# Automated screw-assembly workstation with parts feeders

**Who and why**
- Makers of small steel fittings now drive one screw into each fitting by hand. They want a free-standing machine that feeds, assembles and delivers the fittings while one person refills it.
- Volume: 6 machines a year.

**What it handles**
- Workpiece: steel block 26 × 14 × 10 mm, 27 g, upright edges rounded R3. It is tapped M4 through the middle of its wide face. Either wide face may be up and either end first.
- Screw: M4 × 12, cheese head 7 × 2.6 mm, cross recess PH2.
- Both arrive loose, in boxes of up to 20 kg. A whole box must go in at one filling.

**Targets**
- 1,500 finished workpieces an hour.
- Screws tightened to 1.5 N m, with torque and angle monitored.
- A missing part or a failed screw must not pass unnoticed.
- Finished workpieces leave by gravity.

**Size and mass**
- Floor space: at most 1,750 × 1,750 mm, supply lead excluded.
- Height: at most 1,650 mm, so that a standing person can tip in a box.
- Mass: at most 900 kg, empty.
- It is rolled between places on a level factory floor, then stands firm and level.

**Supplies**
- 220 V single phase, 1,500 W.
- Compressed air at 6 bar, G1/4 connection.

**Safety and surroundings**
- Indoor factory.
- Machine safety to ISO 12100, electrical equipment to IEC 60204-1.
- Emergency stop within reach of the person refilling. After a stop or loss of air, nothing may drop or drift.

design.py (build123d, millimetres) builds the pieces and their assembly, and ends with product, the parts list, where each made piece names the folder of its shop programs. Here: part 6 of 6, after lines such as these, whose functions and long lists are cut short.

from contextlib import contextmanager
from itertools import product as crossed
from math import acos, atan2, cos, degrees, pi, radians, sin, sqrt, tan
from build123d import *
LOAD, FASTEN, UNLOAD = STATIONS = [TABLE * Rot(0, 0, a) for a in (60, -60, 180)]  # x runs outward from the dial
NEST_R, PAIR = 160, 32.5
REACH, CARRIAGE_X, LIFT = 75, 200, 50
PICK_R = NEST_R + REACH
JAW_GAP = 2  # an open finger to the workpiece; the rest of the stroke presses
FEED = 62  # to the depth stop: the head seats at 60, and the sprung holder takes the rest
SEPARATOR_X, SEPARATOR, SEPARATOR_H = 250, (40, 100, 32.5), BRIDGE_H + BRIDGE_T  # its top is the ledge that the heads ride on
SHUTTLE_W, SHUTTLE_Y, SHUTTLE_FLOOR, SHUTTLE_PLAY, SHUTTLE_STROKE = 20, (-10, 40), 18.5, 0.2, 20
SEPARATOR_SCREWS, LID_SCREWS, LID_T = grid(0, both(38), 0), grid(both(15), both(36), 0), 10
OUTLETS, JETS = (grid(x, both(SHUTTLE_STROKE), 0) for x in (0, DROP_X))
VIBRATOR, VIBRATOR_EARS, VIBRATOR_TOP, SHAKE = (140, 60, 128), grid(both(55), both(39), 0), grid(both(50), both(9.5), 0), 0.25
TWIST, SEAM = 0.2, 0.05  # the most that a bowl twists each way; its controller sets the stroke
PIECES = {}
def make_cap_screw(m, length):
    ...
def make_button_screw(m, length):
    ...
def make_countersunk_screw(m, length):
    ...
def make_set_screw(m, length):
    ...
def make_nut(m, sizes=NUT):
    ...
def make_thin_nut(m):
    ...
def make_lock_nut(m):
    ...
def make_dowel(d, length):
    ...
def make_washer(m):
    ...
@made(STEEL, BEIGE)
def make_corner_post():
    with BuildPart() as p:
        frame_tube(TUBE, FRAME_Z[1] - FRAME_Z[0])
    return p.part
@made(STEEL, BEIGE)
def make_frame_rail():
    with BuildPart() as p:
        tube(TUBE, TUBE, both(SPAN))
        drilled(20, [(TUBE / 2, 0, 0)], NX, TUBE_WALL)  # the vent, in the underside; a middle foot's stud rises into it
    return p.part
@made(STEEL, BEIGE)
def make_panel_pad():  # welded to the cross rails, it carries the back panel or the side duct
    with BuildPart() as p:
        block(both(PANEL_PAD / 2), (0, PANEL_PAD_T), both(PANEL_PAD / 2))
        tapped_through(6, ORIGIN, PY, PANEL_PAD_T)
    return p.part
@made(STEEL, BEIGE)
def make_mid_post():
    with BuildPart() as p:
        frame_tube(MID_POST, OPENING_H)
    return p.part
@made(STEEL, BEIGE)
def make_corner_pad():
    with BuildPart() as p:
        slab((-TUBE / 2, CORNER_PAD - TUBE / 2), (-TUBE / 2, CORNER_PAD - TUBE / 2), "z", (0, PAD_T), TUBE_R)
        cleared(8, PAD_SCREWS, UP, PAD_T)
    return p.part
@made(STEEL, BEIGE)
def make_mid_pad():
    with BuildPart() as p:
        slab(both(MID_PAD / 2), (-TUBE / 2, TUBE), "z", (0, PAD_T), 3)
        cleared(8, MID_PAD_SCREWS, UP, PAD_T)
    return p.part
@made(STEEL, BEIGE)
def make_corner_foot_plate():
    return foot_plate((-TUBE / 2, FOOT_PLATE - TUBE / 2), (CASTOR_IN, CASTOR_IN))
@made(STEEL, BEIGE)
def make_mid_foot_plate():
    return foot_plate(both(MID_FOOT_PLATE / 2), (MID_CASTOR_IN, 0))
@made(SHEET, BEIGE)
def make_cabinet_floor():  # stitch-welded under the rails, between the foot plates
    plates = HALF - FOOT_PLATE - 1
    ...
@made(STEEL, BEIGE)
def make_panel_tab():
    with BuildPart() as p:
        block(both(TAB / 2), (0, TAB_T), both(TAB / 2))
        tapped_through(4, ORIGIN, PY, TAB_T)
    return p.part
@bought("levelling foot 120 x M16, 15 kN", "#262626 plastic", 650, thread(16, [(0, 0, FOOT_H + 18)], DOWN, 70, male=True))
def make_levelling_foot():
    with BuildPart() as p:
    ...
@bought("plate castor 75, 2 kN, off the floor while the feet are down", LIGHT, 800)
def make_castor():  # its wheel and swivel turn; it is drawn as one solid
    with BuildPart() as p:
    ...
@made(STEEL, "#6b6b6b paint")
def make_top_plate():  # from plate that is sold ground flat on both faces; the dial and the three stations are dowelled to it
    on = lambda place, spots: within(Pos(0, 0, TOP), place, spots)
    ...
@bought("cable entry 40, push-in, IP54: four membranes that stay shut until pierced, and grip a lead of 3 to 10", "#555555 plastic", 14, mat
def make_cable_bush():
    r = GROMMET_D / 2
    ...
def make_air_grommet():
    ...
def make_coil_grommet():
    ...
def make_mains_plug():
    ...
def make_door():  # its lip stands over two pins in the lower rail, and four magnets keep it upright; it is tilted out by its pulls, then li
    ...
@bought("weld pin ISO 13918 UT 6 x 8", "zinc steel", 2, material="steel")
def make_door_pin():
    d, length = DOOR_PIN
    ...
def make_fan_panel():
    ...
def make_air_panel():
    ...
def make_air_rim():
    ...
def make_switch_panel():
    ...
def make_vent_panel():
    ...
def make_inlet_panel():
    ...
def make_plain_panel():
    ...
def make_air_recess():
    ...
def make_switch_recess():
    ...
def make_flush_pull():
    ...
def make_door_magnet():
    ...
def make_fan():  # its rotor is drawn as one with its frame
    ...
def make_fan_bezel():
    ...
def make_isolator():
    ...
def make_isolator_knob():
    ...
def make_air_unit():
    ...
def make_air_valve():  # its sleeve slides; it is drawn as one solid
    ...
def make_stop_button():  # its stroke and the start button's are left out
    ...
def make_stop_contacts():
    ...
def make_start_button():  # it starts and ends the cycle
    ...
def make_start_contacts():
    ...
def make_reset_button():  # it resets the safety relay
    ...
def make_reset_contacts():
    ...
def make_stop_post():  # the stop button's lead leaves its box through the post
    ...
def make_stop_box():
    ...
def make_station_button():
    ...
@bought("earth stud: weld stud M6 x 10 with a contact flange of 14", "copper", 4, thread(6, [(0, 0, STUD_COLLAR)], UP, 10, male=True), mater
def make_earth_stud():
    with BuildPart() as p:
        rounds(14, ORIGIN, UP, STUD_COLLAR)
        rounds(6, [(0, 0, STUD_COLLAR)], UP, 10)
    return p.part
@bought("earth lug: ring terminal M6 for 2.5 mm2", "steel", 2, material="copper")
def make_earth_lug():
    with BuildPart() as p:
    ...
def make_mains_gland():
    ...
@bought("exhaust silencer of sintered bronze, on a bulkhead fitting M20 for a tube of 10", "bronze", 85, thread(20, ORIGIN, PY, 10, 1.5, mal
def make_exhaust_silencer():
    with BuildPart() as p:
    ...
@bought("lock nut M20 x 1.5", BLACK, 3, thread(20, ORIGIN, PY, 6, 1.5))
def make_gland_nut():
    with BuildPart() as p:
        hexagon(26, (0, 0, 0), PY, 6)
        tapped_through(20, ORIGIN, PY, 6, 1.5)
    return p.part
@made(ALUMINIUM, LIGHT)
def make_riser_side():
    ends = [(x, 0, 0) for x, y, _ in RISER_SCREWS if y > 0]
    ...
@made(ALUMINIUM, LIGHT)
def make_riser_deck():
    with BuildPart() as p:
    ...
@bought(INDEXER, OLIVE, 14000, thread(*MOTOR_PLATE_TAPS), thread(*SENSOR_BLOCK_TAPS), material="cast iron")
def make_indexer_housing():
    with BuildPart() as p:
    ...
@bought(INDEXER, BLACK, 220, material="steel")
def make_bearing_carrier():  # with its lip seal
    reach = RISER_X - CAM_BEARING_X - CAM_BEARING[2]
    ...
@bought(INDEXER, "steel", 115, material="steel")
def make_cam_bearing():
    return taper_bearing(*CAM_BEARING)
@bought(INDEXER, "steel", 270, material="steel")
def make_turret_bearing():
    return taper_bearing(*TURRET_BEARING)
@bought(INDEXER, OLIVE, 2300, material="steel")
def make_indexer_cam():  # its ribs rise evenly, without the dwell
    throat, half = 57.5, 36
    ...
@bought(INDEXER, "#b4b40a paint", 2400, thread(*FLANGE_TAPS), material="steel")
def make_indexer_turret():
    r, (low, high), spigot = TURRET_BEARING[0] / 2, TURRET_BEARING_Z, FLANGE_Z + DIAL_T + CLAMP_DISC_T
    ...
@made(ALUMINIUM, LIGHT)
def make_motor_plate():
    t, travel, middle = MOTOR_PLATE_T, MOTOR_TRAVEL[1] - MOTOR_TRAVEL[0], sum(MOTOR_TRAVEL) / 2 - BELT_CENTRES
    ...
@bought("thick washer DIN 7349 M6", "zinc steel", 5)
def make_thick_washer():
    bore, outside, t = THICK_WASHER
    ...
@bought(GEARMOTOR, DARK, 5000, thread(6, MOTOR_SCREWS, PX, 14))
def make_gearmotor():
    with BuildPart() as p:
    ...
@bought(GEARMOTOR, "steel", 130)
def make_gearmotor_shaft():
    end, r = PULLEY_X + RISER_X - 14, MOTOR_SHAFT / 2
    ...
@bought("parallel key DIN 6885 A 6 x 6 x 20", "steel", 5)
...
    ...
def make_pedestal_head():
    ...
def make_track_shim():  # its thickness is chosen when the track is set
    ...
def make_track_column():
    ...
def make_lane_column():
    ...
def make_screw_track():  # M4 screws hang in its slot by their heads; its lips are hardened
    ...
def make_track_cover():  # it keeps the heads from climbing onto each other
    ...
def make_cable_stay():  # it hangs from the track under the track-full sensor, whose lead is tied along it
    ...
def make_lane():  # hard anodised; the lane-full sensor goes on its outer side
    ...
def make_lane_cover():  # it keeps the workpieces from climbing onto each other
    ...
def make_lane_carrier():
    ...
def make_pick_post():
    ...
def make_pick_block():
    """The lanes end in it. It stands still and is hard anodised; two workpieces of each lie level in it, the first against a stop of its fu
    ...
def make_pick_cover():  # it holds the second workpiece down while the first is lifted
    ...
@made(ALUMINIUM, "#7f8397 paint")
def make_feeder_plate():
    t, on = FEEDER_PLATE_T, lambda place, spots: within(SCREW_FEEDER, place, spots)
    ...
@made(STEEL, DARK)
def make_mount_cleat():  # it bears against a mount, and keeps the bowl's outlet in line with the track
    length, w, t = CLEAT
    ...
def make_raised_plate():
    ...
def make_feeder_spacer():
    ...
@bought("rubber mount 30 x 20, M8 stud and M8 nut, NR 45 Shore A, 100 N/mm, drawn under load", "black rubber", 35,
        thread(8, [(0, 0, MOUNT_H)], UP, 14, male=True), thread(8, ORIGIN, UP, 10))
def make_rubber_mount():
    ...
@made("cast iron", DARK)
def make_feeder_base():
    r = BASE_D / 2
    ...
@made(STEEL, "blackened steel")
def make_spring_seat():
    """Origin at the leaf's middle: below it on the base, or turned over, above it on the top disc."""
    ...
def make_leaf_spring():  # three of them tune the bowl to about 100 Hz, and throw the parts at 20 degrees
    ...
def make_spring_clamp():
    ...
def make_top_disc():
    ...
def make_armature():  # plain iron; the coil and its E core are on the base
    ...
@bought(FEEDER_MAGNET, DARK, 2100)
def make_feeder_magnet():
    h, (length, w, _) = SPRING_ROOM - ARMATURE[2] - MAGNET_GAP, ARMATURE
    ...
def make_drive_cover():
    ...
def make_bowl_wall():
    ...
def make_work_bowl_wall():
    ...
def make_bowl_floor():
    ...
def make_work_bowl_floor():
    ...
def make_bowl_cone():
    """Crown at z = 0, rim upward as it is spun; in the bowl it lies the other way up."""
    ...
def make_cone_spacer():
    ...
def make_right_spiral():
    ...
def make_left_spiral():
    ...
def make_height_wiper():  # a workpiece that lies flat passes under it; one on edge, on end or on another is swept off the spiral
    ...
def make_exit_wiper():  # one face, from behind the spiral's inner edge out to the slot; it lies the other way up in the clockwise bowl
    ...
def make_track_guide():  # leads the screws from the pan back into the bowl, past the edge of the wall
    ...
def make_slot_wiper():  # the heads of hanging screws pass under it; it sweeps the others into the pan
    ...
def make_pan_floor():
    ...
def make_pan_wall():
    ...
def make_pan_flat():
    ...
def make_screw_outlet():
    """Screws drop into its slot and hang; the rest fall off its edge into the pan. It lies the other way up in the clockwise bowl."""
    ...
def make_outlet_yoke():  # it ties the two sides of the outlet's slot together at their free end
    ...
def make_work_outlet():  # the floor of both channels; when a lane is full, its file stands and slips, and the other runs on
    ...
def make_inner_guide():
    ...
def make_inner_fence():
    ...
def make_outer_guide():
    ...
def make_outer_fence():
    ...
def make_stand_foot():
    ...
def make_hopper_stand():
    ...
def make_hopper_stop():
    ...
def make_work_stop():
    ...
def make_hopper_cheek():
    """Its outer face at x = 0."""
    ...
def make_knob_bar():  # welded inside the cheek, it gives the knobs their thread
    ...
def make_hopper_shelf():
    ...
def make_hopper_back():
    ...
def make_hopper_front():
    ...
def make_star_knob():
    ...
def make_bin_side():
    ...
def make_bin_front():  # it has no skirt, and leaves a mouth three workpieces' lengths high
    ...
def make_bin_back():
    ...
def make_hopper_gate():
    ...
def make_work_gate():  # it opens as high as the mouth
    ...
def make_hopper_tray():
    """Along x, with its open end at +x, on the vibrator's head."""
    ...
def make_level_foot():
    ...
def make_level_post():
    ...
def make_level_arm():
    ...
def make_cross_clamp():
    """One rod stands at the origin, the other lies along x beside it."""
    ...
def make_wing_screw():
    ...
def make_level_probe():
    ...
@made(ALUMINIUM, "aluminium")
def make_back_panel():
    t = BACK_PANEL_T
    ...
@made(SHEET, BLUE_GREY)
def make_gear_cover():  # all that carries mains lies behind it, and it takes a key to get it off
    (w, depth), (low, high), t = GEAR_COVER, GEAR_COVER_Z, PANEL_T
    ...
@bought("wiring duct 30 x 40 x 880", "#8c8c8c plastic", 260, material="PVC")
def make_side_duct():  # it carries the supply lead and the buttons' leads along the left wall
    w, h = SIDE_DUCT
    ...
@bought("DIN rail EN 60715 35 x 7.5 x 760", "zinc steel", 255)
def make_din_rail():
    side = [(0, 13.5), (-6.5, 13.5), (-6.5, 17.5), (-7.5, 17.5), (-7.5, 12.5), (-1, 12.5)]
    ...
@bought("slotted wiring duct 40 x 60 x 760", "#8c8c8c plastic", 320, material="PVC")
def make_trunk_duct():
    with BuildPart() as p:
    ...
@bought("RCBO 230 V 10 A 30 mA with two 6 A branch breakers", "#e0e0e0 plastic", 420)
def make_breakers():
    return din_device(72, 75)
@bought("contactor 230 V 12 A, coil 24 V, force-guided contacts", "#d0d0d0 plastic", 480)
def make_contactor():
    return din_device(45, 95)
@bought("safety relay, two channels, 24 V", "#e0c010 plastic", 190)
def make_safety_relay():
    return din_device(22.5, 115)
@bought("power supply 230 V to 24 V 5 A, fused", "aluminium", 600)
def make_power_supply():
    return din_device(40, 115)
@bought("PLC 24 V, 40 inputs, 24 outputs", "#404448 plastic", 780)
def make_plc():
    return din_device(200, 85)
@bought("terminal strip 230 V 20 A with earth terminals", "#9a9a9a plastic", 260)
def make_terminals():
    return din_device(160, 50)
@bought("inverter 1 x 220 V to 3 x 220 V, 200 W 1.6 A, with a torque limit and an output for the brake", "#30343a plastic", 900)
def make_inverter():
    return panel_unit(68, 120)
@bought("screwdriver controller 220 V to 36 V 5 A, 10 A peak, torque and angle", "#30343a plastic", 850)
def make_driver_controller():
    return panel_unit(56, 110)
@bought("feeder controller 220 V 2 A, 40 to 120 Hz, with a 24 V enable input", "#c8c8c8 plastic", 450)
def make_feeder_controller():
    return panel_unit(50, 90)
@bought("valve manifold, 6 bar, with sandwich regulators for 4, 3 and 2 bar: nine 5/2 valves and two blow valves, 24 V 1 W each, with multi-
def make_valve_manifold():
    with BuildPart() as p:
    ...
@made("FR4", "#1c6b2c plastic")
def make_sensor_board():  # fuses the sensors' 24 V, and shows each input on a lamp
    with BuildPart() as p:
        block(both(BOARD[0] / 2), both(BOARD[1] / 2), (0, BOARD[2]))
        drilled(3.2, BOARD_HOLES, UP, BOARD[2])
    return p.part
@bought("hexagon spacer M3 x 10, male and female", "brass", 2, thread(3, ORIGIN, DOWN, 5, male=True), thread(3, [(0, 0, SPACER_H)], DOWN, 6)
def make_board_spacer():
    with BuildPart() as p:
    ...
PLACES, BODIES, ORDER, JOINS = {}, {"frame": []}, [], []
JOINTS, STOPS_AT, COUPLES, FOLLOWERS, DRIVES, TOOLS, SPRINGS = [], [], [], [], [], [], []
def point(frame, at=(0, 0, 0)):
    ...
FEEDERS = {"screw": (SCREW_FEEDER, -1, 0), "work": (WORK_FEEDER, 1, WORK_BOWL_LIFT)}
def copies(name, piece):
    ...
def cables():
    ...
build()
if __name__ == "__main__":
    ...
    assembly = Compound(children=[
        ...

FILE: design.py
        *copies("Cap screw M6x40", make_cap_screw(6, 40)),  # Cap screw M6x40
        *copies("Top disc", make_top_disc()),  # Top disc
        *copies("Armature", make_armature()),  # Armature
        *copies("Countersunk screw M6x25", make_countersunk_screw(6, 25)),  # Countersunk screw M6x25
        *copies("Leaf spring", make_leaf_spring()),  # Leaf spring
        *copies("Spring clamp", make_spring_clamp()),  # Spring clamp
        *copies("Drive cover", make_drive_cover()),  # Drive cover
        *copies("Coil grommet", make_coil_grommet()),  # Coil grommet
        *copies("Button screw M4x10", make_button_screw(4, 10)),  # Button screw M4x10
        *copies("Feeder spacer", make_feeder_spacer()),  # Feeder spacer
        *copies("Raised plate", make_raised_plate()),  # Raised plate
        *copies("Cap screw M8x70", make_cap_screw(8, 70)),  # Cap screw M8x70
        *copies("Pedestal foot", make_pedestal_foot()),  # Pedestal foot
        *copies("Track column", make_track_column()),  # Track column
        *copies("Pedestal head", make_pedestal_head()),  # Pedestal head
        *copies("Track shim", make_track_shim()),  # Track shim
        *copies("Vibrator", make_vibrator()),  # Vibrator
        *copies("Vibrator head", make_vibrator_head()),  # Vibrator head
        *copies("Screw track", make_screw_track()),  # Screw track
        *copies("Track cover", make_track_cover()),  # Track cover
        *copies("Cable stay", make_cable_stay()),  # Cable stay
        *copies("Photo sensor", make_photo_sensor()),  # Photo sensor
        *copies("Pick post", make_pick_post()),  # Pick post
        *copies("Portal foot", make_portal_foot()),  # Portal foot
        *copies("Pick block", make_pick_block()),  # Pick block
        *copies("Pick cover", make_pick_cover()),  # Pick cover
        *copies("Cap screw M5x30", make_cap_screw(5, 30)),  # Cap screw M5x30
        *copies("Lane column", make_lane_column()),  # Lane column
        *copies("Lane carrier", make_lane_carrier()),  # Lane carrier
        *copies("Lane", make_lane()),  # Lane
        *copies("Countersunk screw M4x16", make_countersunk_screw(4, 16)),  # Countersunk screw M4x16
        *copies("Lane cover", make_lane_cover()),  # Lane cover
        *copies("Cap screw M3x8", make_cap_screw(3, 8)),  # Cap screw M3x8
        *copies("Portal leg", make_portal_leg()),  # Portal leg
        *copies("Crossbar", make_crossbar()),  # Crossbar
        *copies("Beam", make_beam()),  # Beam
        *copies("Reach rail", make_reach_rail()),  # Reach rail
        *copies("Reach guide", make_reach_guide()),  # Reach guide
        *copies("Reach cylinder", make_reach_cylinder()),  # Reach cylinder
        *copies("Reach rods", make_reach_rods()),  # Reach rods
        *copies("Carriage", make_carriage()),  # Carriage
        *copies("Lift cylinder", make_lift_cylinder()),  # Lift cylinder
        *copies("Lift rods", make_lift_rods()),  # Lift rods
        *copies("Lift block", make_lift_block()),  # Lift block
        *copies("Dowel 4x12", make_dowel(4, 12)),  # Dowel 4x12
        *copies("Cap screw M4x40", make_cap_screw(4, 40)),  # Cap screw M4x40
        *copies("Cap screw M4x25", make_cap_screw(4, 25)),  # Cap screw M4x25
        *copies("Gripper arm", make_gripper_arm()),  # Gripper arm
        *copies("Gripper", make_gripper()),  # Gripper
        *copies("Gripper jaw", make_gripper_jaw()),  # Gripper jaw
        *copies("Finger", make_finger()),  # Finger
        *copies("Stop block", make_stop_block()),  # Stop block
        *copies("Cap screw M6x30", make_cap_screw(6, 30)),  # Cap screw M6x30
        *copies("Shock absorber", make_shock_absorber()),  # Shock absorber
        *copies("Thin nut M10x1", make_thin_nut(10)),  # Thin nut M10x1
        *copies("Beam duct", make_beam_duct()),  # Beam duct
        *copies("Chute", make_chute()),  # Chute
        *copies("Chute bracket", make_chute_bracket()),  # Chute bracket
        *copies("Cap screw M8x16", make_cap_screw(8, 16)),  # Cap screw M8x16
        *copies("Bowl wall", make_bowl_wall()),  # Bowl wall
        *copies("Left spiral", make_left_spiral()),  # Left spiral
        *copies("Bowl floor", make_bowl_floor()),  # Bowl floor
        *copies("Cone spacer", make_cone_spacer()),  # Cone spacer
        *copies("Bowl cone", make_bowl_cone()),  # Bowl cone
        *copies("Pan floor", make_pan_floor()),  # Pan floor
        *copies("Track guide", make_track_guide()),  # Track guide
        *copies("Pan wall", make_pan_wall()),  # Pan wall
        *copies("Pan flat", make_pan_flat()),  # Pan flat
        *copies("Screw outlet", make_screw_outlet()),  # Screw outlet
        *copies("Exit wiper", make_exit_wiper()),  # Exit wiper
        *copies("Slot wiper", make_slot_wiper()),  # Slot wiper
        *copies("Outlet yoke", make_outlet_yoke()),  # Outlet yoke
        *copies("Countersunk screw M3x12", make_countersunk_screw(3, 12)),  # Countersunk screw M3x12
        *copies("Washer M12", make_washer(12)),  # Washer M12
        *copies("Cap screw M12x40", make_cap_screw(12, 40)),  # Cap screw M12x40
        *copies("Work bowl wall", make_work_bowl_wall()),  # Work bowl wall
        *copies("Right spiral", make_right_spiral()),  # Right spiral
        *copies("Work bowl floor", make_work_bowl_floor()),  # Work bowl floor
        *copies("Height wiper", make_height_wiper()),  # Height wiper
        *copies("Work outlet", make_work_outlet()),  # Work outlet
        *copies("Inner guide", make_inner_guide()),  # Inner guide
        *copies("Inner fence", make_inner_fence()),  # Inner fence
        *copies("Outer guide", make_outer_guide()),  # Outer guide
        *copies("Outer fence", make_outer_fence()),  # Outer fence
        *copies("Level foot", make_level_foot()),  # Level foot
        *copies("Level post", make_level_post()),  # Level post
        *copies("Set screw M6x8", make_set_screw(6, 8)),  # Set screw M6x8
        *copies("Cap screw M5x16", make_cap_screw(5, 16)),  # Cap screw M5x16
        *copies("Level arm", make_level_arm()),  # Level arm
        *copies("Cross clamp", make_cross_clamp()),  # Cross clamp
        *copies("Wing screw", make_wing_screw()),  # Wing screw
        *copies("Level probe", make_level_probe()),  # Level probe
        *copies("Hopper stand", make_hopper_stand()),  # Hopper stand
        *copies("Stand foot", make_stand_foot()),  # Stand foot
        *copies("Hopper stop", make_hopper_stop()),  # Hopper stop
        *copies("Hopper shelf", make_hopper_shelf()),  # Hopper shelf
        *copies("Hopper cheek", make_hopper_cheek()),  # Hopper cheek
        *copies("Hopper back", make_hopper_back()),  # Hopper back
        *copies("Hopper front", make_hopper_front()),  # Hopper front
        *copies("Knob bar", make_knob_bar()),  # Knob bar
        *copies("Star knob", make_star_knob()),  # Star knob
        *copies("Hopper tray", make_hopper_tray()),  # Hopper tray
        *copies("Bin side", make_bin_side()),  # Bin side
        *copies("Bin back", make_bin_back()),  # Bin back
        *copies("Bin front", make_bin_front()),  # Bin front
        *copies("Hopper gate", make_hopper_gate()),  # Hopper gate
        *copies("Cap screw M5x10", make_cap_screw(5, 10)),  # Cap screw M5x10
        *copies("Lock nut M5", make_lock_nut(5)),  # Lock nut M5
        *copies("Button screw M5x12", make_button_screw(5, 12)),  # Button screw M5x12
        *copies("Work stop", make_work_stop()),  # Work stop
        *copies("Work gate", make_work_gate()),  # Work gate
        *copies("Stop post", make_stop_post()),  # Stop post
        *copies("Stop box", make_stop_box()),  # Stop box
        *copies("Station button", make_station_button()),  # Station button
        *copies("Air panel", make_air_panel()),  # Air panel
        *copies("Air recess", make_air_recess()),  # Air recess
        *copies("Air rim", make_air_rim()),  # Air rim
        *copies("Air grommet", make_air_grommet()),  # Air grommet
        *copies("Air unit", make_air_unit()),  # Air unit
        *copies("Air valve", make_air_valve()),  # Air valve
        *copies("Cap screw M5x12", make_cap_screw(5, 12)),  # Cap screw M5x12
        *copies("Nut M5", make_nut(5)),  # Nut M5
        *copies("Switch panel", make_switch_panel()),  # Switch panel
        *copies("Switch recess", make_switch_recess()),  # Switch recess
        *copies("Isolator", make_isolator()),  # Isolator
        *copies("Isolator knob", make_isolator_knob()),  # Isolator knob
        *copies("Fan panel", make_fan_panel()),  # Fan panel
        *copies("Fan", make_fan()),  # Fan
        *copies("Fan bezel", make_fan_bezel()),  # Fan bezel
        *copies("Button screw M4x12", make_button_screw(4, 12)),  # Button screw M4x12
        *copies("Inlet panel", make_inlet_panel()),  # Inlet panel
        *copies("Stop button", make_stop_button()),  # Stop button
        *copies("Stop contacts", make_stop_contacts()),  # Stop contacts
        *copies("Start button", make_start_button()),  # Start button
        *copies("Start contacts", make_start_contacts()),  # Start contacts
        *copies("Reset button", make_reset_button()),  # Reset button
        *copies("Reset contacts", make_reset_contacts()),  # Reset contacts
        *copies("Mains gland", make_mains_gland()),  # Mains gland
        *copies("Mains plug", make_mains_plug()),  # Mains plug
        *copies("Vent panel", make_vent_panel()),  # Vent panel
        *copies("Plain panel", make_plain_panel()),  # Plain panel
        *copies("Door magnet", make_door_magnet()),  # Door magnet
        *copies("Door", make_door()),  # Door
        *copies("Flush pull", make_flush_pull()),  # Flush pull
    ])

    both_ways = lambda what, value: {f"{who} {what}": value for who in ("loader", "unloader")}
    grips = lambda who, value: {f"{who} grip {k}": value for k in (1, 2)}
    drivers = lambda depth, turn: {f"{what} {k}": v for k in (1, 2) for what, v in (("feed", depth), ("spindle", turn))}
    jaws = lambda angle: {f"nose {k} jaw {n}": angle for k in (1, 2) for n in (1, 2)}
    feeding = lambda s: {**{f"{n} bowl": s * TWIST for n in FEEDERS}, **{n: s * SHAKE for n in ("screw track", "lanes", "screw tray", "work tray")}}
    inner, outer = NEST_R - CARRIAGE_X, PICK_R - CARRIAGE_X
    separator = FASTEN * Pos(SEPARATOR_X, 0, SEPARATOR_H)  # the air that blows a screw into its hose passes through it

    product = {
        "name": "Three-station dial machine for screw fastening",
        "yearly": 6,
        "pieces": {name: PIECES[name] for name in PLACES},
        "bodies": BODIES,
        "joins": JOINS,
        "joints": JOINTS,
        "stops": STOPS_AT,
        "couples": COUPLES,
        "followers": FOLLOWERS,
        "springs": SPRINGS,
        "drives": DRIVES,
        "tools": TOOLS,
        # Supply rails, and what each drive and sensor hangs on:
        #   220 V 7 A: gland, isolator, RCBO and breakers, then the 24 V supply and, through the contactor, all of these:
        #     inverter (3 x 220 V 1.6 A) to the gearmotor, and by a lead of its own to the brake; two driver controllers (36 V 5 A, 10 A peak) to the spindles;
        #     six feeder controllers (220 V 2 A) to two bowl magnets, two track vibrators and two tray vibrators. Each lead has an earth core.
        #   24 V 5 A: PLC, safety relay, contactor coil, valve manifold, dump valve, fan, and the sensor board with its 1 A fuse.
        #     The dwell switch, both level probes and the three junction boxes come to the PLC's inputs through that board. The boxes gather the reed switches;
        #     the loader's also the sensors at the two stops, over the nest's two pockets and on the two lanes; the gantry's the two ring sensors and the track's.
        #     The PLC's outputs switch the valves, and start the inverter and each driver and feeder controller. The start button is one of its inputs.
        #   Any of the three stop buttons opens both channels of the safety relay, which drops the contactor and the dump valve until the reset button is pressed.
        #     The motor's brake then holds the dial wherever it is, pilot check valves hold the reaches, the lifts and the drivers' slides, and springs keep the grippers shut.
        #   Frame, table, motor plate, gear cover, both doors, switch panel and inlet panel each have an earth stud or screw with a lead to the terminals, whose rail earths the back panel.
        #   6 bar: shut-off valve, service unit, manifold (4 bar to the drivers' slides, 3 to the reaches, 2 to the lifts and jets), one tube bundle to each junction box,
        #     then 4 mm tubes to cylinders, grippers and blow jets. The exhaust leaves through the cabinet's floor.
        "cables": cables(),
        "order": ORDER,  # every screw in what turns or shakes (dial, pulleys, slides, bowls, tracks, trays) that has no lock nut is set with threadlocker
        "carries": [{"on": ["Bin side-1", "Bin side-2"], "newtons": 250}, {"on": ["Bin side-3", "Bin side-4"], "newtons": 250}],  # a hopper holds 25 kg
        "show": [
            {"move": {"loader reach": outer, "unloader reach": inner, "shuttle": SHUTTLE_STROKE, **feeding(1)}, "seconds": 0.5},
            {"move": {**both_ways("lift", LIFT), "shuttle": 0, **feeding(-1)}, "seconds": 0.5},
            {"move": {**grips("loader", JAW_GAP), **grips("unloader", JAW_GAP), **drivers(20, 180), **feeding(1)}, "seconds": 0.3},
            {"move": {**both_ways("lift", 0), **drivers(48, 360), **feeding(-1)}, "seconds": 0.5},
            {"move": {"loader reach": inner, "unloader reach": outer, **drivers(58, 5400), **jaws(4), **feeding(1)}, "seconds": 1.2},
            {"move": {**both_ways("lift", LIFT), **drivers(FEED, 6480), **jaws(0), **feeding(-1)}, "seconds": 0.5},
            {"move": {**grips("loader", 0), **grips("unloader", 0), **feeding(1)}, "seconds": 0.3},
            {"move": {**both_ways("lift", 0), **drivers(0, 6480), **feeding(-1)}, "seconds": 0.6},
            {"move": {"dial": -120, **both_ways("reach", 0), **feeding(0)}, "seconds": 1},
            {"move": {"dial": -240}, "seconds": 1},
        ],
        "spec": {"grams": 785000, "volts": 220, "watts": 1500, "size": [None, None, 1484],
                 "flows": [{"of": "air", "bar": 2, "in": point(separator * Pos(JETS[1]), (0, 0, SEPARATOR[2] + LID_T + 14)), "out": point(separator * Pos(OUTLETS[1]), (0, 0, 2)),
                            "open": {"shuttle": 0}, "bore": 2}]},  # a valve of the manifold opens and shuts it
    }
